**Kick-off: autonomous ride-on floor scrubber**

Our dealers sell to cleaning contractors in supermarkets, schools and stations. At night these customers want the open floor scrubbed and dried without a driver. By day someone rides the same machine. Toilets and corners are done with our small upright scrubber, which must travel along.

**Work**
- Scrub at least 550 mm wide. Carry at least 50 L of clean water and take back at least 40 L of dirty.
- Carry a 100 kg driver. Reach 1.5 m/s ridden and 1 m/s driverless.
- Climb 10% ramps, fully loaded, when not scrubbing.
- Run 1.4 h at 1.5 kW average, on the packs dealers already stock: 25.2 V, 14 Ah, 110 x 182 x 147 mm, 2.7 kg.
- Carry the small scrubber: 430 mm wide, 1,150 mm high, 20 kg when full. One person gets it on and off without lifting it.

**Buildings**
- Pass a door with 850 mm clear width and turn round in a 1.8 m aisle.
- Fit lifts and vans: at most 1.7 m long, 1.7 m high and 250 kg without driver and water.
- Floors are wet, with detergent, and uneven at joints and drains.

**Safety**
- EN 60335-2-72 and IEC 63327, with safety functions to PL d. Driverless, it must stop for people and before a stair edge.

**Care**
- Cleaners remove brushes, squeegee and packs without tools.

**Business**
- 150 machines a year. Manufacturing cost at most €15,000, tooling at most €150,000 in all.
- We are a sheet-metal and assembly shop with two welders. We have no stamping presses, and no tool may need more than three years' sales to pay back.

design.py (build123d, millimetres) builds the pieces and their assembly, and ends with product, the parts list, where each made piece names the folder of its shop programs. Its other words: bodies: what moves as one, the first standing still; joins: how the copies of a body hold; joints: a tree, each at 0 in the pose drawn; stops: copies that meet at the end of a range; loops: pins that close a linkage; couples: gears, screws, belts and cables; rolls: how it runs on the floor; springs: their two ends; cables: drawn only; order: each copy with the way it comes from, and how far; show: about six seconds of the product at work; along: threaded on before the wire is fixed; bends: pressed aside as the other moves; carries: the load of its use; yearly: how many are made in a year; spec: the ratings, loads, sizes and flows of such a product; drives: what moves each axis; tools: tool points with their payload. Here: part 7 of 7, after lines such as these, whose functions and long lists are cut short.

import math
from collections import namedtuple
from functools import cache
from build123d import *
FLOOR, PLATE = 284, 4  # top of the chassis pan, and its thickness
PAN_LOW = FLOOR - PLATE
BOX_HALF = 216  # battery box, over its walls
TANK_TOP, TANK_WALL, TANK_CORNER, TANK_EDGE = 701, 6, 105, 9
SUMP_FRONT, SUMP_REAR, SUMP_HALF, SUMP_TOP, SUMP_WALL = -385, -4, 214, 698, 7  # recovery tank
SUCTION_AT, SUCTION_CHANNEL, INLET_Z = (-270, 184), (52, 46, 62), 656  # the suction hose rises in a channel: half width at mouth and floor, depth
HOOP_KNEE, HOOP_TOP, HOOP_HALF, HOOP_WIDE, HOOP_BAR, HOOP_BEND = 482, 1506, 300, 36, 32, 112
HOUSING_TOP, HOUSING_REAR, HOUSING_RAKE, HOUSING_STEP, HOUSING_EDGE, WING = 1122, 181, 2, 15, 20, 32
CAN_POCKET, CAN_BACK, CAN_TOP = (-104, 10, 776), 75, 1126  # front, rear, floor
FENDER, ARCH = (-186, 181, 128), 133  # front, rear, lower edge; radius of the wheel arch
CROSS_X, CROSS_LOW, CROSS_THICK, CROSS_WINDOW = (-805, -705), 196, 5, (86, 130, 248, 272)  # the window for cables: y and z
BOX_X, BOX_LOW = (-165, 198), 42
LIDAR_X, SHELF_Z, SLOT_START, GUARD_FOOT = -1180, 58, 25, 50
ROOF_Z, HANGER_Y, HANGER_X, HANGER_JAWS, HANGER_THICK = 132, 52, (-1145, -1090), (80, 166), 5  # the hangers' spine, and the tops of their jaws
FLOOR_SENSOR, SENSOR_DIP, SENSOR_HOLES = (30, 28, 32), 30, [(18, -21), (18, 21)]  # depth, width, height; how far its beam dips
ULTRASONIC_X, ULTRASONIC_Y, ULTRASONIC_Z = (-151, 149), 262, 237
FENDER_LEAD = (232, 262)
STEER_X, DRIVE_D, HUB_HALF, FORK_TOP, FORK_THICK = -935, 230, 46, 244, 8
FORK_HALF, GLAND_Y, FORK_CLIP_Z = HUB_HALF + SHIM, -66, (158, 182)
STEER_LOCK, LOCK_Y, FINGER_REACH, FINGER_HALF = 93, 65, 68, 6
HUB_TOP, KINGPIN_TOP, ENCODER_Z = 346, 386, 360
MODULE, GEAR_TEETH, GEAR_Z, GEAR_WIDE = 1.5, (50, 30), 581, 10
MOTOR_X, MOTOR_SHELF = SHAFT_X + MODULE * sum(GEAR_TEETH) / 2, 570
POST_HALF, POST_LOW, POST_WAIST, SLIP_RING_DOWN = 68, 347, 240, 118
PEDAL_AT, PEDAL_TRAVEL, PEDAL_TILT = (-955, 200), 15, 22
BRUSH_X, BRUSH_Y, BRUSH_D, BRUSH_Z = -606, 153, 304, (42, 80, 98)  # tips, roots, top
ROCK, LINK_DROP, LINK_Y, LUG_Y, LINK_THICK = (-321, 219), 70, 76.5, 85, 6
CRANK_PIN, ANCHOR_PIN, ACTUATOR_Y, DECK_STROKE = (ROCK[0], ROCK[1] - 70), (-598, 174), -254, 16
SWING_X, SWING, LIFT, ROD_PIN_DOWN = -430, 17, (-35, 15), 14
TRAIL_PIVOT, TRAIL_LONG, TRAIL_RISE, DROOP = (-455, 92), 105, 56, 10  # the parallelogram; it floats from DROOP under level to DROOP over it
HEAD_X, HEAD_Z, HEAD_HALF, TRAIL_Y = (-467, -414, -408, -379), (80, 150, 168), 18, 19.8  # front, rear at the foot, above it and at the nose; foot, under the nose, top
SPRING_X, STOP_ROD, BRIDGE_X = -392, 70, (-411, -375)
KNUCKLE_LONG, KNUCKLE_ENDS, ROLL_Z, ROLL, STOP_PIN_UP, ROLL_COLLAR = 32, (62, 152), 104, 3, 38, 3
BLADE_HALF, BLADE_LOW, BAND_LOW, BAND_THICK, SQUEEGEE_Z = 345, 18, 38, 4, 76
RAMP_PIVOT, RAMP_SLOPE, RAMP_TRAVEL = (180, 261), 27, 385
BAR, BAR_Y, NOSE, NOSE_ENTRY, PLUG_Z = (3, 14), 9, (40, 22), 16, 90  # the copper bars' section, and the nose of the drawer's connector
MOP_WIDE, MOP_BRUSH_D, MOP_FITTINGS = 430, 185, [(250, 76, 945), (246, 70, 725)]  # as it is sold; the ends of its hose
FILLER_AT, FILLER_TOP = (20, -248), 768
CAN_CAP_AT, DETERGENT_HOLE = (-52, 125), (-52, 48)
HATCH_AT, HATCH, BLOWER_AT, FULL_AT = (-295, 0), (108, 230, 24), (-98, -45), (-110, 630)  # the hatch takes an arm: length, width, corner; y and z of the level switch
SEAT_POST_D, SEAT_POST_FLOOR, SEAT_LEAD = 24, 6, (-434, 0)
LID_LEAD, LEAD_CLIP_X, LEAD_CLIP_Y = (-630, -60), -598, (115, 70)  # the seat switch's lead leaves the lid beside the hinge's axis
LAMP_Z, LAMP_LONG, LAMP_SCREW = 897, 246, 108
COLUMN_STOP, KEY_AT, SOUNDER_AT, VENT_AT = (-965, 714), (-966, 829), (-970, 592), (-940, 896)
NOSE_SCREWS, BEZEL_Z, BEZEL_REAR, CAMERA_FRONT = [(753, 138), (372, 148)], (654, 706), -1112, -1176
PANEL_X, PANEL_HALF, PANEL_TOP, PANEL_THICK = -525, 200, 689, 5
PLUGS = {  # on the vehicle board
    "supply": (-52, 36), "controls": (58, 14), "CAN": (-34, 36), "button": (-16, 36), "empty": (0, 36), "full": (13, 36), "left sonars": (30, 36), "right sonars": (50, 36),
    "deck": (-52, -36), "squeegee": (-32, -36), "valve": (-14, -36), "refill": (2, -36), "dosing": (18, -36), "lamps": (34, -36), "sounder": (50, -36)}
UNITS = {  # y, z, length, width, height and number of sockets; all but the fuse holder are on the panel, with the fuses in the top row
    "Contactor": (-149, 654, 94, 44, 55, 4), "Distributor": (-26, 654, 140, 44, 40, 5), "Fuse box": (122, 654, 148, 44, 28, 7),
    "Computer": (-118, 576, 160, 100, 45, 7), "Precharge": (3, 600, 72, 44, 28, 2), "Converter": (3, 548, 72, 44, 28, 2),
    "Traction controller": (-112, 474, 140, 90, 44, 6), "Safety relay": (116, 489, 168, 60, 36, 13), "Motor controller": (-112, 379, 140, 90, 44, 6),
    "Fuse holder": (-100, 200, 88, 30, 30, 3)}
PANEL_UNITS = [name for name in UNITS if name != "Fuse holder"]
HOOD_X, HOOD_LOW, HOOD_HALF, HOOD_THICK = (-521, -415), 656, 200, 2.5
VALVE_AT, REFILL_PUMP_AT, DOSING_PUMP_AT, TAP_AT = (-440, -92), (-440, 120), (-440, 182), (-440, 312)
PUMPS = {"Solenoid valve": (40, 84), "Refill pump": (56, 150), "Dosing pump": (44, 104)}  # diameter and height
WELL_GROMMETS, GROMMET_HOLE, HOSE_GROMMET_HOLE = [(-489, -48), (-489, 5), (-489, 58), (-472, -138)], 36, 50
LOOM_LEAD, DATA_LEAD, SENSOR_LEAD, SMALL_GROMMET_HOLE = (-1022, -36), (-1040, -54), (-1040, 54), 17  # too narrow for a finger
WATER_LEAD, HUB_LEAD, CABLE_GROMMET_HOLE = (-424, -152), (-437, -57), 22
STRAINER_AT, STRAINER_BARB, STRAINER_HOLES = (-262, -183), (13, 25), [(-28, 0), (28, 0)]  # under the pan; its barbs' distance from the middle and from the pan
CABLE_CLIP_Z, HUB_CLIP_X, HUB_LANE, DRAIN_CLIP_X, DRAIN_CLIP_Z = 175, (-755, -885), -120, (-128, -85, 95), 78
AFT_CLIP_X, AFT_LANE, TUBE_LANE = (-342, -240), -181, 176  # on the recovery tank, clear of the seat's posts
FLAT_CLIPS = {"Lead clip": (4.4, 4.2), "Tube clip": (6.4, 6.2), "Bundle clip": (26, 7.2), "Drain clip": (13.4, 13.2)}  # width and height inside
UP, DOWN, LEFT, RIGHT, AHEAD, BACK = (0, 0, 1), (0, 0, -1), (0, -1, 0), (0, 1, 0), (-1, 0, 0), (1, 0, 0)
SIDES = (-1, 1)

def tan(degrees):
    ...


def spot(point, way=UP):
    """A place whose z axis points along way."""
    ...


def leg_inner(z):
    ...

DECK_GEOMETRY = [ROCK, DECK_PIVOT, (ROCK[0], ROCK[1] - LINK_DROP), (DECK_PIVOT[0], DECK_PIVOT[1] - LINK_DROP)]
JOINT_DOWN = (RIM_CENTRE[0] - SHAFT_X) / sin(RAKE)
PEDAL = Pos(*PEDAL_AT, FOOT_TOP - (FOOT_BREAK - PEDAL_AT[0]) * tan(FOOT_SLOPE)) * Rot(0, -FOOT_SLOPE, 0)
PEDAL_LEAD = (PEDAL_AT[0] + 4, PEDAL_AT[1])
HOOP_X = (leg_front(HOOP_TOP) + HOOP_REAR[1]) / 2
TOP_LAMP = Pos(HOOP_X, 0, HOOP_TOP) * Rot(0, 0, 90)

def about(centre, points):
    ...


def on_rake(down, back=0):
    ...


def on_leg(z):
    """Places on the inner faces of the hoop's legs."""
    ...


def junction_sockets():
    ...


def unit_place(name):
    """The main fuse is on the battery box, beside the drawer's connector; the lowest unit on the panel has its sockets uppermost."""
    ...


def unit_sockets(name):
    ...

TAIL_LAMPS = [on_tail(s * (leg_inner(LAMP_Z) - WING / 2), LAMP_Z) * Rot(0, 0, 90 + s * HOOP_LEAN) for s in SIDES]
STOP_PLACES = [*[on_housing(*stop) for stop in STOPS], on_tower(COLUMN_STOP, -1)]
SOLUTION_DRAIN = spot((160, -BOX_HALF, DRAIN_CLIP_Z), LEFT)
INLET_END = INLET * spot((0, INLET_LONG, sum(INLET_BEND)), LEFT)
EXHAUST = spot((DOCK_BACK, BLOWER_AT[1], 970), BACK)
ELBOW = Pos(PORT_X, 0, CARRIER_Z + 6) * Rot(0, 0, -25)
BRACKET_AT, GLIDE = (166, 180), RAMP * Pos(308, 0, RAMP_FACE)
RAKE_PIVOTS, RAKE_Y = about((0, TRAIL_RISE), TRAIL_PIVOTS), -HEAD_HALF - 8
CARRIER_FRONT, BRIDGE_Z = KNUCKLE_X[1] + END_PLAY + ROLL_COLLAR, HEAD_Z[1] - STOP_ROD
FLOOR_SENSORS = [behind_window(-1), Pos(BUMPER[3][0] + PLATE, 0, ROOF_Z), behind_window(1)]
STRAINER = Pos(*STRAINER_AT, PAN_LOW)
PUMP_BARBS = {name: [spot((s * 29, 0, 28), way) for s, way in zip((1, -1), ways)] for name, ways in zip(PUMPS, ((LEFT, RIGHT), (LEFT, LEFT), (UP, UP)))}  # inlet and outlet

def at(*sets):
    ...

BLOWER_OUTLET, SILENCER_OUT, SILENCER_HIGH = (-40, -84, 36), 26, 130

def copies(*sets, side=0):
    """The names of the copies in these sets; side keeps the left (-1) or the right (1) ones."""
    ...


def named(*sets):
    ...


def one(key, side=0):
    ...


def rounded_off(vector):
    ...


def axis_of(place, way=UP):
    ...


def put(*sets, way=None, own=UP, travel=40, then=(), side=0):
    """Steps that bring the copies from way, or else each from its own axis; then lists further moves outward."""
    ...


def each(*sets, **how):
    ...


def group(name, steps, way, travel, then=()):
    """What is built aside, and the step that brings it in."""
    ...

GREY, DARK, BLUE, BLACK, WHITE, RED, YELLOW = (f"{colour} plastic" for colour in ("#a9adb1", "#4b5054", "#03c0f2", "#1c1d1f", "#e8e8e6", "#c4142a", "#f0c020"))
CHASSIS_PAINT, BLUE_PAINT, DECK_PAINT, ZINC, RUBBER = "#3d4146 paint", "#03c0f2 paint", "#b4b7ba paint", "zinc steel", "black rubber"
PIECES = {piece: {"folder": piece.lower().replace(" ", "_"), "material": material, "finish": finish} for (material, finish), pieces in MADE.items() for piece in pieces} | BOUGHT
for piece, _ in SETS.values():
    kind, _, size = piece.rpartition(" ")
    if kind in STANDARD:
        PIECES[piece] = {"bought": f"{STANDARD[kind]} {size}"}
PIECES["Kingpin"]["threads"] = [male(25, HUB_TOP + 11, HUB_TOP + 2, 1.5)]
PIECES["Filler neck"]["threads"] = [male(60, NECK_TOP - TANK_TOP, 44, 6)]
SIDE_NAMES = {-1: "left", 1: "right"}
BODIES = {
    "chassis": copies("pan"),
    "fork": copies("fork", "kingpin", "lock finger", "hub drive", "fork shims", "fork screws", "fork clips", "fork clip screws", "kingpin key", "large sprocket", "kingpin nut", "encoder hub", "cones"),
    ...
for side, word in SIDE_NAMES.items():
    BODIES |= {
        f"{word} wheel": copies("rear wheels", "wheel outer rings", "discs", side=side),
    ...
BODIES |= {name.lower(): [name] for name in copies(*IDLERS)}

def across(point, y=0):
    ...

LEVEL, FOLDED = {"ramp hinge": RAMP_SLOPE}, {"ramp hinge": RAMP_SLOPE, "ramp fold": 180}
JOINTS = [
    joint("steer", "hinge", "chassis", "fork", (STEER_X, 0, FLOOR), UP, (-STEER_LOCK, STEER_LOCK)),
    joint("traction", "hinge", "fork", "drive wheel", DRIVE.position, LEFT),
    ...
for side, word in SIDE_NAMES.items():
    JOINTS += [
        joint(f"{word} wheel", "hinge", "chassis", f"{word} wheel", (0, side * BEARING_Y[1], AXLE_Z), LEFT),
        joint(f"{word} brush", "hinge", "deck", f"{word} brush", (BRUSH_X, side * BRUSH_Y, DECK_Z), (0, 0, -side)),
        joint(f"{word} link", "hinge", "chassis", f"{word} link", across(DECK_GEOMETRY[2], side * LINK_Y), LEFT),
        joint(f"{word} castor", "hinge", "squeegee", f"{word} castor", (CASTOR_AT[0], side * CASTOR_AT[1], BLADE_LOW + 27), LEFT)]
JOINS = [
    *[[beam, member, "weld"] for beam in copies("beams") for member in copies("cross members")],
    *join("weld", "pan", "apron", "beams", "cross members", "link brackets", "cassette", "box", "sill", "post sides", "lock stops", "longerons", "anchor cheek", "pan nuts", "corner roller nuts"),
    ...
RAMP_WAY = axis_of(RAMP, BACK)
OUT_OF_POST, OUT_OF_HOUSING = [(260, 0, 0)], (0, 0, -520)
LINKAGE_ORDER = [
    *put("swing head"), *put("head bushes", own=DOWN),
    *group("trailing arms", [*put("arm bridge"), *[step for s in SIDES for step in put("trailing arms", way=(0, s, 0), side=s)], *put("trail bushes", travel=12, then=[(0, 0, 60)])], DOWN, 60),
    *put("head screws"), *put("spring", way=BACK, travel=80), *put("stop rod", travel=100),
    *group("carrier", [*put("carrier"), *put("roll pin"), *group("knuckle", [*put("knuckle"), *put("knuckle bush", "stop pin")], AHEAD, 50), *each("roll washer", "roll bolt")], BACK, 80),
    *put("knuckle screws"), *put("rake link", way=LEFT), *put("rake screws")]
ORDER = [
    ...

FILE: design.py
    *group("drawer", [*put("tray"), *put("drawer front", way=BACK), *put("latch", "latch bolt", travel=30, then=[(-40, 0, 0), (0, 0, 200)]), *put("latch screws"), *put("grip"),
                      *put("outer slides", "middle slides", "inner slides", own=RIGHT), *put("inner slide screws"),
                      *put("contact rail", "contact bars", travel=200), *put("contact rail screws"), *put("packs", travel=200)], BACK, 400),
    *put("keeper", way=DOWN), *each("keeper screws", "outer slide screws", "drawer connector", "drawer connector screws", "fuse holder", "fuse holder screws", "battery clips", "battery clip screws", travel=50),
    *each("drain clips", "drain clip screws"), *each("pan clips", "pan clip screws", travel=160),
    *group("ramp", [*put("upper panel"), *put("glide"), *put("lower panel", way=RAMP_WAY, travel=80), *put("fold pin", travel=260), *put("fold clip", own=AHEAD),
                    *each("ramp rollers", "ramp roller screws"), *put("ramp roller nuts", travel=12, then=[(0, 0, 200)])], BACK, 120),
    *put("ramp rod", travel=480), *put("sliders", travel=160), *put("rod clips", own=AHEAD, travel=60), *each("hose bracket", "hose bracket screw", "refill coupling"),
    *each("stub axles", "axle screws", "solution drain", "solution drain screws", travel=100),
    *[step for side, word in SIDE_NAMES.items() for step in [
        *group(f"{word} fender", [*put(f"{word} fender"), *put("fender inserts", "sonars", "blanks", side=side)], (0, side, 0), 120),
        *group(f"{word} wheel", [*put("rear wheels", side=side), {"put": copies("wheel outer rings", "wheel inner rings", side=side)[::2], "from": [0, -side, 0], "travel": 40},
                                 *put("wheel spacers", side=side, travel=70), {"put": copies("wheel outer rings", "wheel inner rings", side=side)[1::2], "from": [0, side, 0], "travel": 40}], (0, side, 0), 100)]],
    *each("fender washers", "fender screws", "wheel washers", "wheel bolts", "discs"),

    *put("tensioner", way=LEFT, travel=20, then=[(-150, 0, 0)]), *put("tensioner lock nut"),
    *group("steering head", [*put("steering seat"), *put("cups", "cones", own=DOWN), *put("kingpin seal", way=DOWN)], DOWN, 150), *put("steering seat screws", travel=60, then=OUT_OF_POST),
    *group("fork", [*put("fork"), *put("kingpin"), *put("lock finger", way=BACK)], DOWN, 260), *put("kingpin key", way=BACK, travel=100),
    *each("large sprocket", "kingpin nut", way=UP, travel=70, then=OUT_OF_POST), *put("encoder", "encoder hub", way=UP, travel=40, then=OUT_OF_POST), *put("encoder screw", travel=80),
    *group("steering motor", [*put("steering motor", "steering output"), *put("pinion key", own=BACK)], DOWN, 36, OUT_OF_POST), *put("steering motor screws"), *put("pinion", travel=40, then=OUT_OF_POST), *put("pinion set screw", travel=60),
    *group("steering shaft", [*put("steering shaft"), *put("steering gear", way=UP, travel=200), {"put": [copies("blocks")[0], copies("block rings")[0]], "from": list(DOWN), "travel": 130},
                              {"put": [copies("blocks")[1], copies("block rings")[1]], "from": list(UP), "travel": 100}, *put("small sprocket", way=DOWN),
                              *put("lower yoke", "cross", "upper yoke", way=UP, travel=60), *put("shaft pins")], AHEAD, 150),
    {"put": copies("chain"), "in_place": "opened"},
    {"put": copies("blocks")[2:] + copies("block rings")[2:], "from": axis_of(on_rake(0), AHEAD), "travel": 100}, *put("block screws"),
    *put("slip ring", "slip ring rotor", own=AHEAD, travel=100), *each("slip ring screws", "junction", "junction screws", travel=80),
    *group("column", [*put("column"), *put("column inserts", "sounder inserts"), *put("sounder"), *put("sounder screws"), *put("key switch", travel=60),
                      {"put": [copies("stop bases")[2], copies("stop heads")[2]], "from": axis_of(STOP_PLACES[2]), "travel": 60},
                      *[{"put": [name], "path": [[50 * v for v in axis_of(place)], [-200, 0, 0]]} for name, place in named("ring nuts")[2:]]], BACK, 400),
    *each("column screws", "column top screws"),
    *group("footboard", [*put("footboard"), *put("long pillars", "short pillars", way=DOWN, travel=70), *put("pedal inserts"), *put("mats"), *put("pedal base", "pedal", travel=60), *put("pedal screws", travel=20, then=[(0, 80, 0)])],
           UP, 10, [(125, 0, 0), (0, 0, 900)]), *each("footboard spacers", "footboard washers", "footboard screws", travel=80),
    *put("handwheel shaft", travel=300), *put("yoke pin", travel=100), *put("handwheel key", own=AHEAD), *each("handwheel", "handwheel nut", "keypad case", "keypad case screws", "keypad", travel=100),
    *group("nose", [*put("nose"), *put("nose inserts", "bezel inserts"), *group("bezel", [*put("bezel"), *put("camera"), *put("camera screws")], AHEAD, 120), *put("bezel screws")], AHEAD, 200), *put("nose screws"),

    *put("guide", travel=200), *group("squeegee lift", [*put("squeegee actuator", "squeegee rod"), *put("post", way=DOWN), *put("rod pin")], UP, 280),
    *[{"put": [name], "path": [[0, 0, 80], [3 * (place.position.X - SWING_X), 0, 0], [0, 0, 200]]} for name, place in named("guide screws")],
    *each("valve", "refill pump", "dosing pump", "pump screws", travel=160),
    *group("panel", [*put("panel"), *put("standoffs", own=DOWN), *each(*map(str.lower, PANEL_UNITS), "unit screws", "board", "board screws", travel=70)], UP, 100), *put("panel screws", travel=140),
    *group("solution tank", [*put("solution tank"), *put("tank inserts", "tank floor inserts", "badge inserts", "seat clip inserts"), *put("filler"), *put("float valve", travel=120),
                             *put("tank seals"), *put("taps", "level switch", travel=60), *each("badges", "badge screws", "seat clips", "seat clip screws")], UP, 520),
    *each("tank washers", "tank screws"), *each("hood", "hood screws", travel=140),
    *group("recovery tank", [*put("recovery tank"), *put("recovery inserts", "recovery floor inserts", "aft clip inserts"), *put("full seal"), *each("full switch", "inlet", travel=70), *put("inlet nut", travel=70, then=[(0, 0, 120)]),
                             *put("suction cuff", own=DOWN), *each("hatch", "hatch screws", "cage neck", "cage screws"), *put("float cage", way=DOWN, then=[(HATCH_AT[0] - BLOWER_AT[0], 0, 0), (0, 0, 220)]),
                             *each("basket", "hatch lid", "gasket", "mounts", "blower", "blower nuts", travel=180), *put("silencer", way=LEFT),
                             *each("tube clips", "bundle clips", "tube clip screws", "bundle clip screws")], UP, 520),
    *each("recovery washers", "recovery screws"),
    *group("housing", [*put("housing"), *put("housing inserts", "housing bumpers", "tube grommet"), *put("trim inserts", travel=110), *put("can stud", travel=360),
                       *put("ties", way=DOWN), *put("tie screws"), *put("exhaust", travel=160),
                       *put("liner", way=LEFT, travel=120), *put("liner screws", travel=100),
                       *each("switch plate", "switch plate screws", "start buttons", "tail lamps", "tail lamp screws"), *each("cradle", "cradle screws", travel=100),
                       *[{"put": [base, head], "from": axis_of(place), "travel": 60} for base, head, place in zip(copies("stop bases"), copies("stop heads"), STOP_PLACES[:2])],
                       {"put": copies("ring nuts")[:1], "path": [[0, 50, -3.5], [-80, 100, 0], list(OUT_OF_HOUSING)]},
                       {"put": copies("ring nuts")[1:2], "path": [[0, -50, -3.5], [0, 0, 25], [0, -190, 0], [-120, 0, 0], list(OUT_OF_HOUSING)]}], UP, 260),
    *put("hold-down screws"), *put("filler cap", travel=23, then=[(0, -150, 0)]), *put("coupling", travel=60),
    *group("can", [*put("can"), *put("can cap")], UP, 400),
    *group("hoop", [*put("hoop"), *put("hoop inserts", "top lamp inserts"), *each("top lamp", "top lamp screws")], BACK, 200), *put("tank tie screws", "hoop screws", travel=80),
    *each("hose clip", "clip screw"), *group("drain hose", [*put("drain hose"), *put("hose clamp", way=AHEAD)], BACK, 200),
    *group("seat lid", [*put("lid"), *put("lid inserts", "lid bumpers"), *put("seat", travel=60), *put("front seat posts", "rear seat posts", travel=70),
                        *put("seat screws", travel=80), *put("tank leaves", "lid leaves", way=DOWN), *put("lid leaf screws")], UP, 60, [(0, -700, 0)]),
    *put("tank leaf screws"),

    *put("hub drive", "drive wheel", way=DOWN, travel=260), *put("fork shims", way=UP, travel=35, then=[(-200, 0, 0)]), *each("fork screws", "fork clips", "fork clip screws"),
    *[step for s in SIDES for step in group(f"{SIDE_NAMES[s]} outrigger", [*put("outriggers", side=s), *put("rail nuts", "bumper nuts", side=s)], DOWN, 260)],
    *each("rail bolts", "outrigger wheels", "outrigger axles", "outrigger nuts"),
    *group("lift arms", [*put("rock shaft"), *[step for s in SIDES for step in put("arms", way=(0, s, 0), travel=260, side=s)], *put("crank", way=LEFT, travel=60), *put("arm bushes")], BACK, 45, [(0, 0, -300)]), *put("rock screws"),
    *put("strainer", way=DOWN, travel=260), *put("strainer screws", travel=260),
    *[step for s in SIDES for step in group(f"{SIDE_NAMES[s]} link", [*put("links", side=s), *put("link bushes", side=s)], DOWN, 200)], *put("bracket screws"),
    *group("anchor", [*put("anchor"), *put("anchor nuts")], DOWN, 200), *put("anchor bolts"), *put("deck actuator", "deck rod", way=DOWN, travel=260), *put("anchor spacer", way=DOWN, travel=200),
    *each("anchor pin", "crank pin", travel=65),
    *put("anchor clip", "crank clip", way=DOWN, travel=180),
    *group("deck", [*put("deck"), *put("guards", way=DOWN), *put("deck lugs"), *each("skirts", "skirt straps", own=RIGHT, travel=180), *put("skirt screws"),
                    *group("bridge", [*put("bridge"), *put("bridge lug nuts")], UP, 40), *[step for s in SIDES for step in group(f"{SIDE_NAMES[s]} ear", [*put("ears", side=s), *put("ear nuts", side=s)], UP, 40)],
                    *each("bridge screws", "ear screws", "nozzles"), *put("bridge nuts", travel=80),
                    *put("brush motors", "brush shafts", travel=80), *put("brush motor screws"),
                    *[step for s in SIDES for step in group(f"{SIDE_NAMES[s]} hub", [*put("brush hubs", side=s), *put("drive pins", "magnets", way=DOWN, side=s)], DOWN, 60)],
                    *each("hub washers", "hub bolts")], DOWN, 280),
    *each("arm screws", "link screws", travel=30, then=[(240, 0, 0), (0, 0, -300)]), *put("guide pins"), *put("brushes", "brush plates", way=DOWN),
    *group("squeegee", [*put("squeegee top"), *put("guide roller nuts", "castor weld nuts", "knob nuts"), *each("rear band", "front band", way=DOWN), *put("port"), *each("rear blade", "rear strap", way=BACK), *each("front blade", "front strap", way=AHEAD),
                        *put("rear blade screws", "front blade screws"), *each("guide rollers", "roller knob", "roller screw", travel=60),
                        *put("castors", "castor wheels", way=DOWN, travel=100), *each("castor nuts", "castor knobs", travel=60), *group("linkage", LINKAGE_ORDER, UP, 60),
                        *each("knobs", "elbow")], DOWN, 200),
    *each("post washer", "post bolt"),
    {"put": copies("wall rollers")[:2], "from": list(DOWN), "travel": 260}, {"put": copies("wall roller axles")[:2], "from": list(DOWN), "travel": 260},
    *group("bumper", [*put("bumper"), *put("lidar roof", way=BACK, travel=200), *group("shelf", [*put("shelf"), *put("lidar guard", way=DOWN), *put("hangers", way=UP)], BACK, 200), *put("sensor brackets", own=BACK),
                      *each("floor sensors", "floor sensor screws", travel=100), *put("lidar", way=BACK, travel=200), *put("lidar screws")], AHEAD, 500), *put("left bumper bolts"),
    *put("roller bracket", way=RIGHT, travel=80), *put("right bumper bolts"), {"put": copies("wall rollers")[2:], "from": list(DOWN), "travel": 100}, {"put": copies("wall roller axles")[2:], "from": list(DOWN), "travel": 120},
    *put("side roller nut"),

    *put("mop stem", "mop grips", "mop triggers", "mop clean tank", "mop dirty tank", "mop motor", "mop deck", "mop brushes", "mop wheels", way=UP, travel=4, then=[(22, 0, 0), (22, 0, 12), (400, 0, 0)]),
    *each("strap", "strap screws", travel=130),
]

DUCT_Z, GAP_Z, CLEAR_HOSE = PAN_LOW - 12, SUMP_TOP + 3.6, "#cfd6d8 plastic"  # cables run under the pan, and between recovery tank and lid
BEND = 3.2  # the radius of a cable's bends, in diameters


def lead(d, *way, finish=RUBBER):
    """A cable or hose along corners, which are rounded; a body's name says what carries the corners after it."""
    body, corners, through = "chassis", [], []
    for item in way:
        if isinstance(item, str):
            body = item
        else:
            corners.append((body, Vector(item)))
    runs = [b - a for (_, a), (_, b) in zip(corners, corners[1:])]
    bends = [0, *[d * max(1, BEND * tan(a.get_angle(b) / 2)) for a, b in zip(runs, runs[1:])], 0]
    room = [1, *[min(1, (run.length - 0.5) / (first + last or 1)) for run, first, last in zip(runs, bends, bends[1:])], 1]
    bends = [bend * min(before, after) for bend, before, after in zip(bends, room, room[1:])]
    for (here, a), (there, b), first, last in zip(corners, corners[1:], bends, bends[1:]):
        run = (b - a).normalized()
        through += [[here, rounded_off(a + run * first), rounded_off(run)], [there, rounded_off(b - run * last), rounded_off(run)]]
    return {"d": d, "finish": finish, "through": through}


def leaving(place, z=0, out=16):
    """The end of a lead on a place, and the corner that lies straight before it."""
    return [(place * Pos(0, 0, z)).position, (place * Pos(0, 0, z + out)).position]


def reaching(place, z=0, out=16):
    return leaving(place, z, out)[::-1]

def socket(unit, k):
    return unit_place(unit) * Pos(*unit_sockets(unit)[k], UNITS[unit][4] - 6)


def plug(name):
    return at("board")[0] * Pos(*PLUGS[name], 1.6)


def branch(k):
    return at("junction")[0] * Pos(*junction_sockets()[k], 24)


def off_panel(place, x):
    """Straight out of a socket, with room for its plug, as far as the lead's own lane in the well."""
    return leaving(place, 0, x - place.position.X)


def onto_panel(place, x):
    return off_panel(place, x)[::-1]


def link(d, a, b, x, *via):
    return lead(d, *off_panel(a, x), *[(x, y, z) for y, z in via], *onto_panel(b, x))


def down(place, x, knee, grommet, dx, dy, z):
    """From the panel down the well, past a knee (y, z), and through a grommet to the underside of the pan."""
    gx, gy = about(WELL_GROMMETS[grommet], [(dx, dy)])[0]
    return [*off_panel(place, x), (x, *knee), (gx, gy, FLOOR + 26), (gx, gy, z)]


def ahead(y, drop=0):
    """Forward over the deck, and through the windows of both cross members."""
    high, low = DUCT_Z + 2 - drop, DUCT_Z - 4 - drop
    return [(-555, y, high), (CROSS_X[1] + 45, y, high), (CROSS_X[1] + 15, y, low), (CROSS_X[0] - 25, y, low)]


def into_column(y, hole, dx=0, dy=0):
    """On round the front of a steering beam, and up through the pan."""
    x, side = about(hole, [(dx, dy)])[0]
    return [*ahead(y), (x + 20, y, DUCT_Z - 10), (x, side, 246), (x, side, 350)]


def to_lidar(y, side):
    """On under the apron, and down between the shelf's hangers, out of the front wheel's sweep."""
    drop = (HANGER_X[1] + 6, side * 10)
    return [*ahead(y, 7), (-900, y, DUCT_Z - 22), (-1040, y, DUCT_Z - 22), (-1040, y, 184), (*drop, 184), (*drop, SHELF_Z + 11), (LIDAR_X + 40, side * 10, SHELF_Z + 11)]


def floor_socket(k, side):
    return FLOOR_SENSORS[k] * spot((FLOOR_SENSOR[0] + 8, side * 7, 14), BACK)


def aft(place, x, knee, lane):
    """From the panel past a knee (y, z) and under the hood's hem, which sheds drips, then through the clips on the recovery tank into the rear housing."""
    y, up = AFT_LANE + lane, HOOD_X[1] + 16
    return [*off_panel(place, x), (x, *knee), (up, y, HOOD_LOW - 30), (up, y, GAP_Z), (AFT_CLIP_X[1] + 16, y, GAP_Z), (-185, y + 14, GAP_Z), (-185, y + 14, 750)]


def barb(name, k):
    return at({"Solenoid valve": "valve"}.get(name, name.lower()))[0] * PUMP_BARBS[name][k] * Pos(0, 0, 14)


def to_nozzle(side):
    return ["deck", *reaching(at("nozzles")[side > 0], 22, 44)]


def strainer_barb(side):
    return STRAINER * spot((-33, side * STRAINER_BARB[0], -STRAINER_BARB[1]), AHEAD)


LEFT_STOP, RIGHT_STOP, COLUMN_BUTTON = STOP_PLACES
LEFT_START, RIGHT_START, REFILL_BUTTON = at("start buttons")
DRAIN_TAP, FEED_TAP, REFILL_TAP = at("taps")
KEY, (MAIN_X, MAIN_Y) = at("key switch")[0], WELL_GROMMETS[3]
POLE_X, POLE_Z = BOX_X[0] - 10, PLUG_Z + NOSE[1] / 2 + 2
HUB_Z, LEG_Y, SEAT_LEAD_Z = PAN_LOW - 9, -FORK_HALF - FORK_THICK - 9, TANK_TOP + 2.1  # in their clips
CABLES = [
    # Battery: plus through main fuse and contactor, minus straight to the distributor, and the controls' feed
    lead(11, (POLE_X, -BAR_Y, POLE_Z), (POLE_X, -BAR_Y, 122), (POLE_X + 1, -19, 189), (-223, -3, 205), *reaching(socket("Fuse holder", 2), 0, 90)),
    lead(11, *leaving(socket("Fuse holder", 0), 0, 45), (-305, -130, 250), (MAIN_X + 7, MAIN_Y, 245), (MAIN_X + 7, MAIN_Y, 305), (-425, -170, 385), *onto_panel(socket("Contactor", 0), -405)),
    lead(11, (POLE_X, BAR_Y, POLE_Z), (POLE_X, BAR_Y, 122), (BOX_X[0] - 8, 0, 152), (BOX_X[0] - 8, 0, 211), (-215, -36, 229), (-342, -121, 170), (MAIN_X - 2, MAIN_Y + 8, 255),
         (MAIN_X - 2, MAIN_Y + 8, 305), (-415, -110, 416), *onto_panel(socket("Distributor", 1), -415)),
    link(11, socket("Contactor", 1), socket("Distributor", 0), -410),
    lead(4, *leaving(socket("Fuse holder", 1), 0, 40), (-295, -50, 245), (-428, 34, 246), *down(socket("Fuse box", 0), -455, (44, 526), 1, 10, 0, 273)[::-1]),
    # Fused branches
    link(14, socket("Distributor", 2), socket("Traction controller", 5), -416),
    link(16, socket("Distributor", 3), socket("Motor controller", 0), -393),
    link(7, socket("Distributor", 4), socket("Fuse box", 1), -435),
    link(4, socket("Fuse box", 2), socket("Converter", 1), -460),
    link(4, socket("Converter", 0), socket("Computer", 6), -444),
    link(4, socket("Fuse box", 3), socket("Safety relay", 10), -444),
    link(5, socket("Fuse box", 5), plug("supply"), -430),
    link(4, socket("Fuse box", 6), plug("controls"), -460),
    link(4, socket("Contactor", 2), socket("Precharge", 0), -434, (-125, 635)),
    # Stop circuit: coil, precharge and both drives' torque-off inputs; the seat switch's lead crosses to the lid along the hinge
    link(4, socket("Safety relay", 7), socket("Contactor", 3), -445, (95, 510), (-105, 630)),
    link(4, socket("Safety relay", 8), socket("Precharge", 1), -450),
    link(4, socket("Safety relay", 9), socket("Computer", 4), -430, (70, 525), (-80, 540)),
    link(4, socket("Safety relay", 4), socket("Traction controller", 0), -405, (115, 470), (-40, 470)),
    link(4, socket("Safety relay", 5), socket("Motor controller", 3), -454, (115, 445), (-40, 400), (-95, 400)),
    lead(4, *off_panel(socket("Safety relay", 6), -455), (-410, PANEL_HALF + 8, 535), (-500, PANEL_HALF + 8, SEAT_LEAD_Z), (LEAD_CLIP_X, PANEL_HALF + 8, SEAT_LEAD_Z), (LEAD_CLIP_X, 36, SEAT_LEAD_Z),
         (LID_LEAD[0], 36, SEAT_LEAD_Z), "seat lid", (*LID_LEAD, SEAT_LEAD_Z), (*LID_LEAD, 732), (*SEAT_LEAD, 732), (*SEAT_LEAD, 772)),
    # The bus
    link(4, socket("Computer", 5), plug("CAN"), -440),
    link(4, socket("Computer", 3), socket("Traction controller", 2), -444),
    link(4, socket("Traction controller", 1), socket("Motor controller", 4), -440),

    # Forward under the pan. The hub motor's cable is clipped to pan and fork, with a stiff loop between that winds round the kingpin
    lead(13, *off_panel(socket("Traction controller", 4), -405), (-405, -75, 380), (*HUB_LEAD, 305), (*HUB_LEAD, 253), (-498, -58, 242), (-521, -86, 271), (-550, HUB_LANE, DUCT_Z + 2),
         *ahead(HUB_LANE)[1:-1], (HUB_CLIP_X[0] + 42, HUB_LANE, DUCT_Z - 4), (HUB_CLIP_X[0] + 14, HUB_LANE, HUB_Z), (HUB_CLIP_X[0] - 14, HUB_LANE, HUB_Z), (CROSS_X[0] + 12, HUB_LANE, DUCT_Z - 4),
         (CROSS_X[0] - 25, HUB_LANE, DUCT_Z - 4), (HUB_CLIP_X[1] + 20, HUB_LANE, HUB_Z), (-1010, HUB_LANE, HUB_Z), (-995, -200, 250), (-915, -200, 235), "fork", (STEER_X, LEG_Y, 224),
         (STEER_X, LEG_Y, FORK_CLIP_Z[0] - 20), (STEER_X, GLAND_Y, DRIVE_D / 2 + 10)),
    lead(4, *down(socket("Traction controller", 3), -442, (-35, 405), 1, -1, -8, 245), *ahead(124), (-900, 185, 262), (*PEDAL_LEAD, 262), (PEDAL * Pos(0, 0, -34)).position),
    lead(5, *down(socket("Safety relay", 0), -452, (77, 452), 1, -7, 2, 273), *to_lidar(100, 1)),
    lead(5, *down(socket("Computer", 0), -438, (-62, 380), 0, -4, 0, 267), *to_lidar(-100, -1)),
    lead(4, *down(socket("Safety relay", 1), -440, (70, 415), 2, -4, -3, 265), *ahead(120, 7), (-900, 145, 200), *reaching(floor_socket(2, 1), 0, 20)),
    *[lead(4, *leaving(floor_socket(1 + s, -s), 0, 25), (-1040, s * 195, 140), (-1150, s * 80, 175), (-1155, s * 40, 170), *reaching(floor_socket(1, s), 0, 20)) for s in SIDES],
    lead(7, *down(socket("Fuse box", 4), -436, (-25, 530), 0, -2, 11, 261), *into_column(-93, LOOM_LEAD), (-1055, -2, 420), *reaching(branch(4), 0, 25)),
    lead(6, *down(socket("Computer", 1), -425, (-64, 380), 0, 1, 4, 235), *into_column(-102, DATA_LEAD, 2), (-1060, 12, 422), *reaching(branch(5), 0, 26)),
    lead(4, *down(socket("Computer", 2), -435, (-35, 380), 0, -7, 4, 276), *into_column(-108, DATA_LEAD, -3.2), (-1070, -35, 570), (-1110, 0, sum(BEZEL_Z) / 2), (CAMERA_FRONT + 25, 0, sum(BEZEL_Z) / 2)),
    lead(4, *down(socket("Safety relay", 2), -450, (70, 420), 2, -3, -10, 275), *into_column(104, SENSOR_LEAD, 2, -2), (-1060, 55, 450), (-1055, 65, 600), (-1025, 55, 675), (-990, 25, 695), *reaching(COLUMN_BUTTON, -40, -20)),
    lead(4, *down(socket("Safety relay", 3), -445, (85, 430), 2, -3, 2, 268), *into_column(110, SENSOR_LEAD, 1, 2.5), (-1040, 70, 440), (-1035, 25, 735), (-985, 40, 810), *reaching(KEY * Pos(0, 4, 0), -34, -13)),
    lead(3, *down(plug("sounder"), -475, (90, 455), 2, -7, 8, 275), *into_column(116, SENSOR_LEAD, -2.5), (-1055, 65, 440), (-1030, 70, 575), (-1010, 80, SOUNDER_AT[1]), (at("sounder")[0] * Pos(-12.7, 0, -9)).position),
    # From the junction block on the post
    lead(7, *leaving(branch(2), 0, 25), (-1055, -20, 495), (MOTOR_X - 10, -38, 495)),
    lead(4, *leaving(branch(3), 0, 20), (-1060, 12, 495), (-1000, -50, 475), (STEER_X, -65, 385), *reaching(spot((STEER_X, -36, ENCODER_Z + 11), LEFT), 0, 20)),
    lead(4, *leaving(branch(0), 0, 30), (-1045, 45, 740), (-995, 35, 815), *reaching(KEY * Pos(0, -4, 0), -34, -13)),
    lead(4, *leaving(branch(1), 0, 20), (-1040, 50, 740), (-1005, 50, 800), (-965, 60, 890), (on_rake(SLIP_RING_DOWN - 10) * Pos(0, 48, 0)).position, (on_rake(SLIP_RING_DOWN - 10) * Pos(0, 20, 0)).position),
    lead(3, "handwheel", on_rake(SLIP_RING_DOWN - 20, 12.5).position, on_rake(-6, 12.5).position),

    # Deck, well and fenders
    lead(7, *down(socket("Motor controller", 2), -430, (-75, 385), 0, 3, -4, 270), (-485, -125, 260), (-475, -190, 245), (-495, -205, 180), "deck", (-550, -209, 221), (BRUSH_X + 14, -209, 221)),
    lead(7, *down(socket("Motor controller", 1), -442, (-58, 395), 1, 6, -6, 266), (-500, 120, 264), (-490, 190, 245), (-495, 205, 180), "deck", (-550, 209, 221), (BRUSH_X + 14, 209, 221)),
    lead(5, *down(plug("deck"), -470, (20, 440), 1, -9, -3, 265), (-515, -100, 275), (-480, -225, 270), (-450, -250, 235), "deck actuator", *reaching(at("deck actuator")[0] * spot((110, 0, 42), BACK), 0, 20)),
    lead(5, *off_panel(plug("squeegee"), -469), (-473, 44, 450), (SWING_X - 20, 44, 450)),
    lead(4, *off_panel(plug("valve"), -465), (-458, -30, 470), (*VALVE_AT, 395), (*VALVE_AT, FLOOR + PUMPS["Solenoid valve"][1])),
    *[lead(4, *off_panel(plug(name), -475), (*point, 470), (*point, FLOOR + PUMPS[f"{name} pump".capitalize()][1])) for name, point in (("refill", REFILL_PUMP_AT), ("dosing", DOSING_PUMP_AT))],
    lead(3, *off_panel(plug("empty"), -450), (-430, -90, 515), (-430, -145, 420), *reaching(at("level switch")[0], 14, 12)),
    lead(3, *off_panel(plug("full"), -430), (-430, -45, 590), *reaching(at("full switch")[0], 14, 12)),
    *[lead(4, *down(plug(f"{word} sonars"), -472, (40 + s * 3, 535), 1 + s, -3, s * 9, 270), (-495, s * 105, 270), (-490, s * 205, 260), (-460, s * FENDER_LEAD[0], FENDER_LEAD[1]),
           (-168, s * FENDER_LEAD[0], FENDER_LEAD[1]), (ULTRASONIC_X[0], s * 240, ULTRASONIC_Z), (ULTRASONIC_X[0], s * 278, ULTRASONIC_Z)) for s, word in SIDE_NAMES.items()],
    *[lead(4, (ULTRASONIC_X[0], s * 278, ULTRASONIC_Z), (ULTRASONIC_X[0], s * 245, ULTRASONIC_Z), (-100, s * 235, 269), (100, s * 235, 269), (135, s * ULTRASONIC_Y, ULTRASONIC_Z), (FENDER[1] - 22, s * ULTRASONIC_Y, ULTRASONIC_Z)) for s in SIDES],

    # Rear housing and hoop
    lead(7, *aft(socket("Motor controller", 5), -405, (-185, 505), -8.8), (-195, -180, 775), (-165, BLOWER_AT[1], 840), (BLOWER_AT[0] - 46, BLOWER_AT[1], 840)),
    lead(5, *aft(socket("Safety relay", 11), -450, (20, 610), -2.6), (-135, -185, 770), (-90, -185, 1020), (-14, -170, 1085), *reaching(LEFT_STOP * Pos(5, 0, 0), -40, -20)),
    lead(5, *leaving(LEFT_STOP * Pos(-5, 0, 0), -40, -20), (30, -60, 1085), (45, 120, 1070), *reaching(RIGHT_STOP, -40, -20)),
    lead(4, *aft(socket("Safety relay", 12), -405, (2, 480), 2.1), (-115, -210, 835), (-65, -220, 910), (-25, -220, 950), *reaching(LEFT_START, -20, -20)),
    lead(4, *leaving(LEFT_START, -20, -20), (30, -100, 1015), (35, 130, 1015), *reaching(RIGHT_START, -20, -20)),
    lead(4, *aft(plug("button"), -405, (40, 560), 6.3), (-170, -195, 830), (-95, -190, 1000), (50, -155, 1090), *reaching(REFILL_BUTTON, -20, -20)),
    lead(4, *aft(plug("lamps"), -416, (40, 615), 10.5), (-150, -190, 830), (-90, -205, 875), (20, -175, 885), (85, -165, LAMP_Z), *reaching(TAIL_LAMPS[0], 0, -60)),
    lead(4, *leaving(TAIL_LAMPS[0], 0, -60), (80, -200, LAMP_Z), (28, -120, LAMP_Z), (28, 120, LAMP_Z), (80, 200, LAMP_Z), *reaching(TAIL_LAMPS[1], 0, -60)),
    lead(3, *leaving(TAIL_LAMPS[1], 0, -19), *reaching(on_leg(950)[1], -WING / 2 - 4, WING), (HOOP_X - 12, leg_inner(1000) + 26, 1000), (HOOP_X, leg_inner(1405) + 18, 1405), (HOOP_X, 196, 1462),
         (HOOP_X, 135, HOOP_TOP - 24), *reaching(TOP_LAMP, 0, -24)),
]
SILENCER_TOP = at("silencer")[0] * Pos(BLOWER_OUTLET) * Pos(0, -SILENCER_OUT, SILENCER_HIGH)
DRAIN_LANE = -BOX_HALF - FLAT_CLIPS["Drain clip"][1] / 2  # a hose 10 x 13, flat on the box beside the tyre


def hose(d, *ends, finish=RUBBER):
    """A hose in free curves through places (body, point, direction)."""
    return {"d": d, "finish": finish, "through": [[body, rounded_off(point), rounded_off(way)] for body, point, way in ends]}


HOSES = [  # both feed hoses and the dosing tube meet in a cross at the valve; it and the ear clamps on all barbs are left out
    # The suction hose is a wire-wound stretch hose, 600 as drawn and 450 to 900 in use, which slides in the pan's grommet.
    hose(42, ("squeegee", (ELBOW * Pos(0, 23, 45)).position, axis_of(ELBOW, RIGHT)), ("chassis", (*SUCTION_AT, PAN_LOW - 2), UP), ("chassis", (INLET_END * Pos(0, 0, -4)).position, axis_of(INLET_END))),
    hose(40, ("chassis", SILENCER_TOP.position, UP), ("chassis", (-70, -92, 962), (0.78, 0.56, 0.28)), ("chassis", (EXHAUST * Pos(0, 0, -24)).position, BACK)),
    hose(10, ("chassis", MOP_FITTINGS[0], RIGHT), ("chassis", (248, 112, 850), DOWN), ("chassis", MOP_FITTINGS[1], LEFT), finish=WHITE),
    lead(9, *leaving(FEED_TAP, 34, 25), (-420, -155, 275), (-370, -180, 250), *reaching(strainer_barb(-1), 0, 20), finish=CLEAR_HOSE),
    lead(9, *leaving(strainer_barb(1), 0, 30), (-430, -150, 250), *reaching(barb("Solenoid valve", 0), 0, 35), finish=CLEAR_HOSE),
    lead(9, *leaving(barb("Solenoid valve", 1), 0, 25), (-492, -38, 254), (-470, -117, 257), (-475, -120, 200), *to_nozzle(-1), finish=CLEAR_HOSE),
    lead(9, *leaving(barb("Solenoid valve", 1), 0, 27), (-490, -14, 330), (-476, 40, 320), (-490, 55, 270), (-472, 110, 265), (-475, 115, 200), *to_nozzle(1), finish=CLEAR_HOSE),
    lead(9, *leaving(REFILL_TAP, 34, 12), (-395, -105, 355), (-395, 20, 365), *reaching(barb("Refill pump", 0), 0, 15), finish=CLEAR_HOSE),
    lead(9, *leaving(barb("Refill pump", 1), 0, 11), (-485, 68, 304), (-474, 52, 250), (-430, 60, 265), (-360, 140, 265), (-268, 140, 260), (-230, BRACKET_AT[1], 260), (BRACKET_AT[0] - 2, BRACKET_AT[1], 260)),
    lead(13, *leaving(DRAIN_TAP, 34, 42), (-474, -138, 229), (-400, DRAIN_LANE - 3, 242), (-217, DRAIN_LANE - 3, 254), (-205, DRAIN_LANE, DRAIN_CLIP_Z),
         (DRAIN_CLIP_X[-1] + 15, DRAIN_LANE, DRAIN_CLIP_Z), *reaching(SOLUTION_DRAIN * spot((-24, 0, 11), AHEAD), 0, 8), finish=CLEAR_HOSE),
    lead(6, (CAN_CAP_AT[0], CAN_CAP_AT[1] - 24, CAN_TOP + 6), (*DETERGENT_HOLE, CAN_TOP + 22), (*DETERGENT_HOLE, 1000), (-175, 12, 775), (-195, 40, SUMP_TOP + 3.1), (-196, 60, SUMP_TOP + 3.1),
         (-216, TUBE_LANE, SUMP_TOP + 3.1), (HOOD_X[1] + 16, TUBE_LANE, SUMP_TOP + 3.1), (HOOD_X[1] + 16, TUBE_LANE, 560), *reaching(barb("Dosing pump", 0), 0, 80), finish=CLEAR_HOSE),
    lead(6, *leaving(barb("Dosing pump", 1), 0, 20), (-495, 130, 360), (-500, 14, 360), (-470, -35, 360), *reaching(at("valve")[0] * Pos(-29, 0, 33), 0, 20), finish=CLEAR_HOSE),
]

product = {
    "name": "Autonomous ride-on floor scrubber",
    "yearly": 150,
    "pieces": PIECES,
    "bodies": BODIES,
    "joins": JOINS,
    "joints": JOINTS,
    "stops": [{"joint": "steer", "at": side * STEER_LOCK, "between": [one("lock finger"), one("lock stops", side)]} for side in SIDES]
             + [{"joint": "squeegee roll", "at": side * ROLL, "between": copies("stop pin", "carrier")} for side in SIDES]
             + [{"joint": "squeegee float", "at": 0, "between": copies("arm bridge", "stop rod")}, {"joint": "squeegee float", "at": 2 * DROOP, "between": copies("arm bridge", "swing head")},
                {"joint": "deck float.slide", "at": 0, "between": [copies("crank")[0], one("crank pin")]}],
    "loops": [
        {"between": ["cross", "handwheel"], "at": rounded_off(on_rake(JOINT_DOWN, 11).position), "axis": axis_of(on_rake(0), BACK)},
        {"between": ["rake link", "knuckle"], "at": across(RAKE_PIVOTS[1], RAKE_Y), "axis": list(LEFT)},
        {"between": ["deck rod", "crank pin"], "at": across(CRANK_PIN, ACTUATOR_Y), "axis": list(LEFT)},
        *[{"between": [f"{word} link", "deck"], "at": across(DECK_GEOMETRY[3], side * LINK_Y), "axis": list(LEFT)} for side, word in SIDE_NAMES.items()]],
    "couples": [
        {"follows": "steering shaft", "drive": "steer", "between": copies("small sprocket", "large sprocket"), "belt": one("chain")},
        {"follows": "steering rotor", "drive": "steering shaft", "ratio": -GEAR_TEETH[0] / GEAR_TEETH[1], "between": copies("pinion", "steering gear")}],
    "drives": [  # the actuators' brake is their self-locking screw
        {"joint": "traction", "by": copies("hub drive", "drive wheel"), "rated": 35, "peak": 55, "speed": 762, "brake": True},
        {"joint": "steer", "by": copies("steering motor", "steering output"), "rated": 40, "peak": 70, "speed": 60},
        {"joint": "deck lift", "by": copies("deck actuator", "deck rod"), "rated": 2500, "peak": 3000, "speed": 3.3, "brake": True},
        {"joint": "squeegee lift", "by": copies("squeegee actuator", "squeegee rod"), "rated": 500, "peak": 600, "speed": 15, "brake": True},
        *[{"joint": f"{word} brush", "by": copies("brush motors", "brush shafts", side=side), "rated": 11, "peak": 22, "speed": 1050} for side, word in SIDE_NAMES.items()]],
    "springs": [{"copy": one("spring"), "from": ["trailing arms", [SPRING_X, 0, BRIDGE_Z + LINK_THICK]], "to": ["swing head", [SPRING_X, 0, HEAD_Z[1]]]}],
    "bends": [copies("catch", "ramp rod")],
    "rolls": {"along": list(AHEAD), "wheels": [["traction", one("drive wheel")], *[[f"{word} wheel", one("rear wheels", side)] for side, word in SIDE_NAMES.items()]], "driven_by": "traction"},
    # Rails: six packs in parallel give 25.2 V through the drawer's plug (200 A) and the 175 A main fuse beside it, in two cables of 35 mm2. The rail is isolated from the chassis.
    #   It draws 60 A at work, and 175 A if all drives peak at once. Each lead has a socket of its own.
    #   Controls, ahead of the contactor: the 10 A fuse feeds the fuse box. The key (1 A) closes its key relay, which feeds the safety relay (3 A; with lidar, floor sensors and the contactor's coil)
    #   and the vehicle board's logic, lamps and sounder (2 A). Only the converter (5 A; 12 V for computer, camera, encoder and keypad) hangs on the off-delay relay, which gives the computer 30 s to shut down.
    #   Behind the contactor (200 A), from the distributor: traction controller (80 A fuse, 2 x 10 mm2; 70 A peak; hub motor, brake and encoder in one cable with 3 x 6 mm2; the pedal's 5 V and signal);
    #   motor controller (100 A fuse, 2 x 16 mm2; it limits each brush motor and the blower to 30 A, on 2 x 2.5 mm2); and by a 20 A fuse and the fuse box's force-guided relay, the vehicle board's
    #   actuators, pumps and valve (7.5 A) and the steering motor with its own driver (7.5 A).
    #   Column: one lead brings the steering's supply and the key relay's pair to the junction block, and one CAN and 12 V. The key's two channels, the stop button, Ethernet, USB, sounder and pedal have leads of their own.
    #   Vehicle board: bridges for deck and squeegee actuators (2.1 A, 5 mm); switches for valve, pumps, lamps and sounder; inputs for the refill button, sonars and both level switches. By poles or coding, each plug fits only its own socket.
    #   When the recovery tank is full or the solution tank empty, it shuts the valve and the computer stops the run.
    # Stop: the safety relay's sockets are 0 lidar, 1 floor sensors, 2 column's button, 3 key, 4 and 5 torque-off of traction and motor controller, 6 seat, 7 contactor's coil and mirror contact,
    #   8 precharge, 9 computer's watchdog and CAN, 10 supply and force-guided relay, 11 both rear buttons in series, 12 both start buttons.
    #   Modes: the key stands at off, ride or auto. Off stops all drives at once. In ride the seat must be taken, lidar and floor sensors are muted, and the top speed is 1.5 m/s.
    #   In auto the seat must be empty, lidar and floor sensors are live, and the traction controller's safe speed is 1 m/s: it stops in 400, and the front sensor sees the floor 550 ahead of the wheel.
    #   Protective stop (lidar's field, in auto also the depth camera's, which the computer fits to the speed and reports over CAN, or the seat left in ride): torque off, brake on and the force-guided relay open, while the contactor stays in. The run goes on 2 s after the field is clear.
    #   Latched stop (three buttons, a floor sensor, watchdog): the same, and the contactor opens 0.2 s later, without load, as the second channel; lamps and sounder stay live and signal it.
    #   A start button or a turn of the key resets it, if mirror contact and relay have dropped. The precharge then brings the controllers to 90% through 10 ohms (2.5 A) before the contactor closes.
    "cables": CABLES + HOSES,
    "order": ORDER,
    "show": [
        {"move": LEVEL, "seconds": 0.6}, {"move": {"ramp fold": 180}, "seconds": 0.8}, {"move": {"ramp slide": RAMP_TRAVEL}, "seconds": 0.7},
        {"move": {"deck lift": 9, "squeegee lift": -BLADE_LOW, "left brush": 360, "right brush": 360}, "seconds": 1},
        {"move": {"deck lift": DECK_STROKE, "deck float.slide": DECK_STROKE - 9, "squeegee lift": LIFT[0], "squeegee float": 9.4, "left brush": 720, "right brush": 720}, "seconds": 0.5},
        {"move": {"traction": 300, "left brush": 1800, "right brush": 1800, "pedal": PEDAL_TRAVEL}, "seconds": 1.6, "steady": True},
        {"move": {"steer": 60, "squeegee swing": 10, "traction": 400, "left brush": 3240, "right brush": 3240}, "seconds": 1.5}],
    "tools": [{"on": one("seat"), "at": [-500, 0, 848], "payload_kg": 100}],
    "carries": [{"on": copies("seat"), "newtons": 1000}, {"on": copies("footboard"), "newtons": 1000}, {"on": copies("upper panel"), "newtons": 200}],
    "spec": {
        "grams": 208000, "volts": 25.2, "watts": 1500, "run_hours": 1.4,
        "flows": [
            {"of": "water", "bar": 0.05, "in": [*FILLER_AT, TANK_TOP + 20], "out": rounded_off(leaving(FEED_TAP, 30)[0]), "bore": 7},
            {"of": "air", "bar": 0.15, "in": rounded_off((INLET_END * Pos(0, 0, 5)).position), "out": [*BLOWER_AT, SUMP_TOP + 7], "bore": 25}]},
}
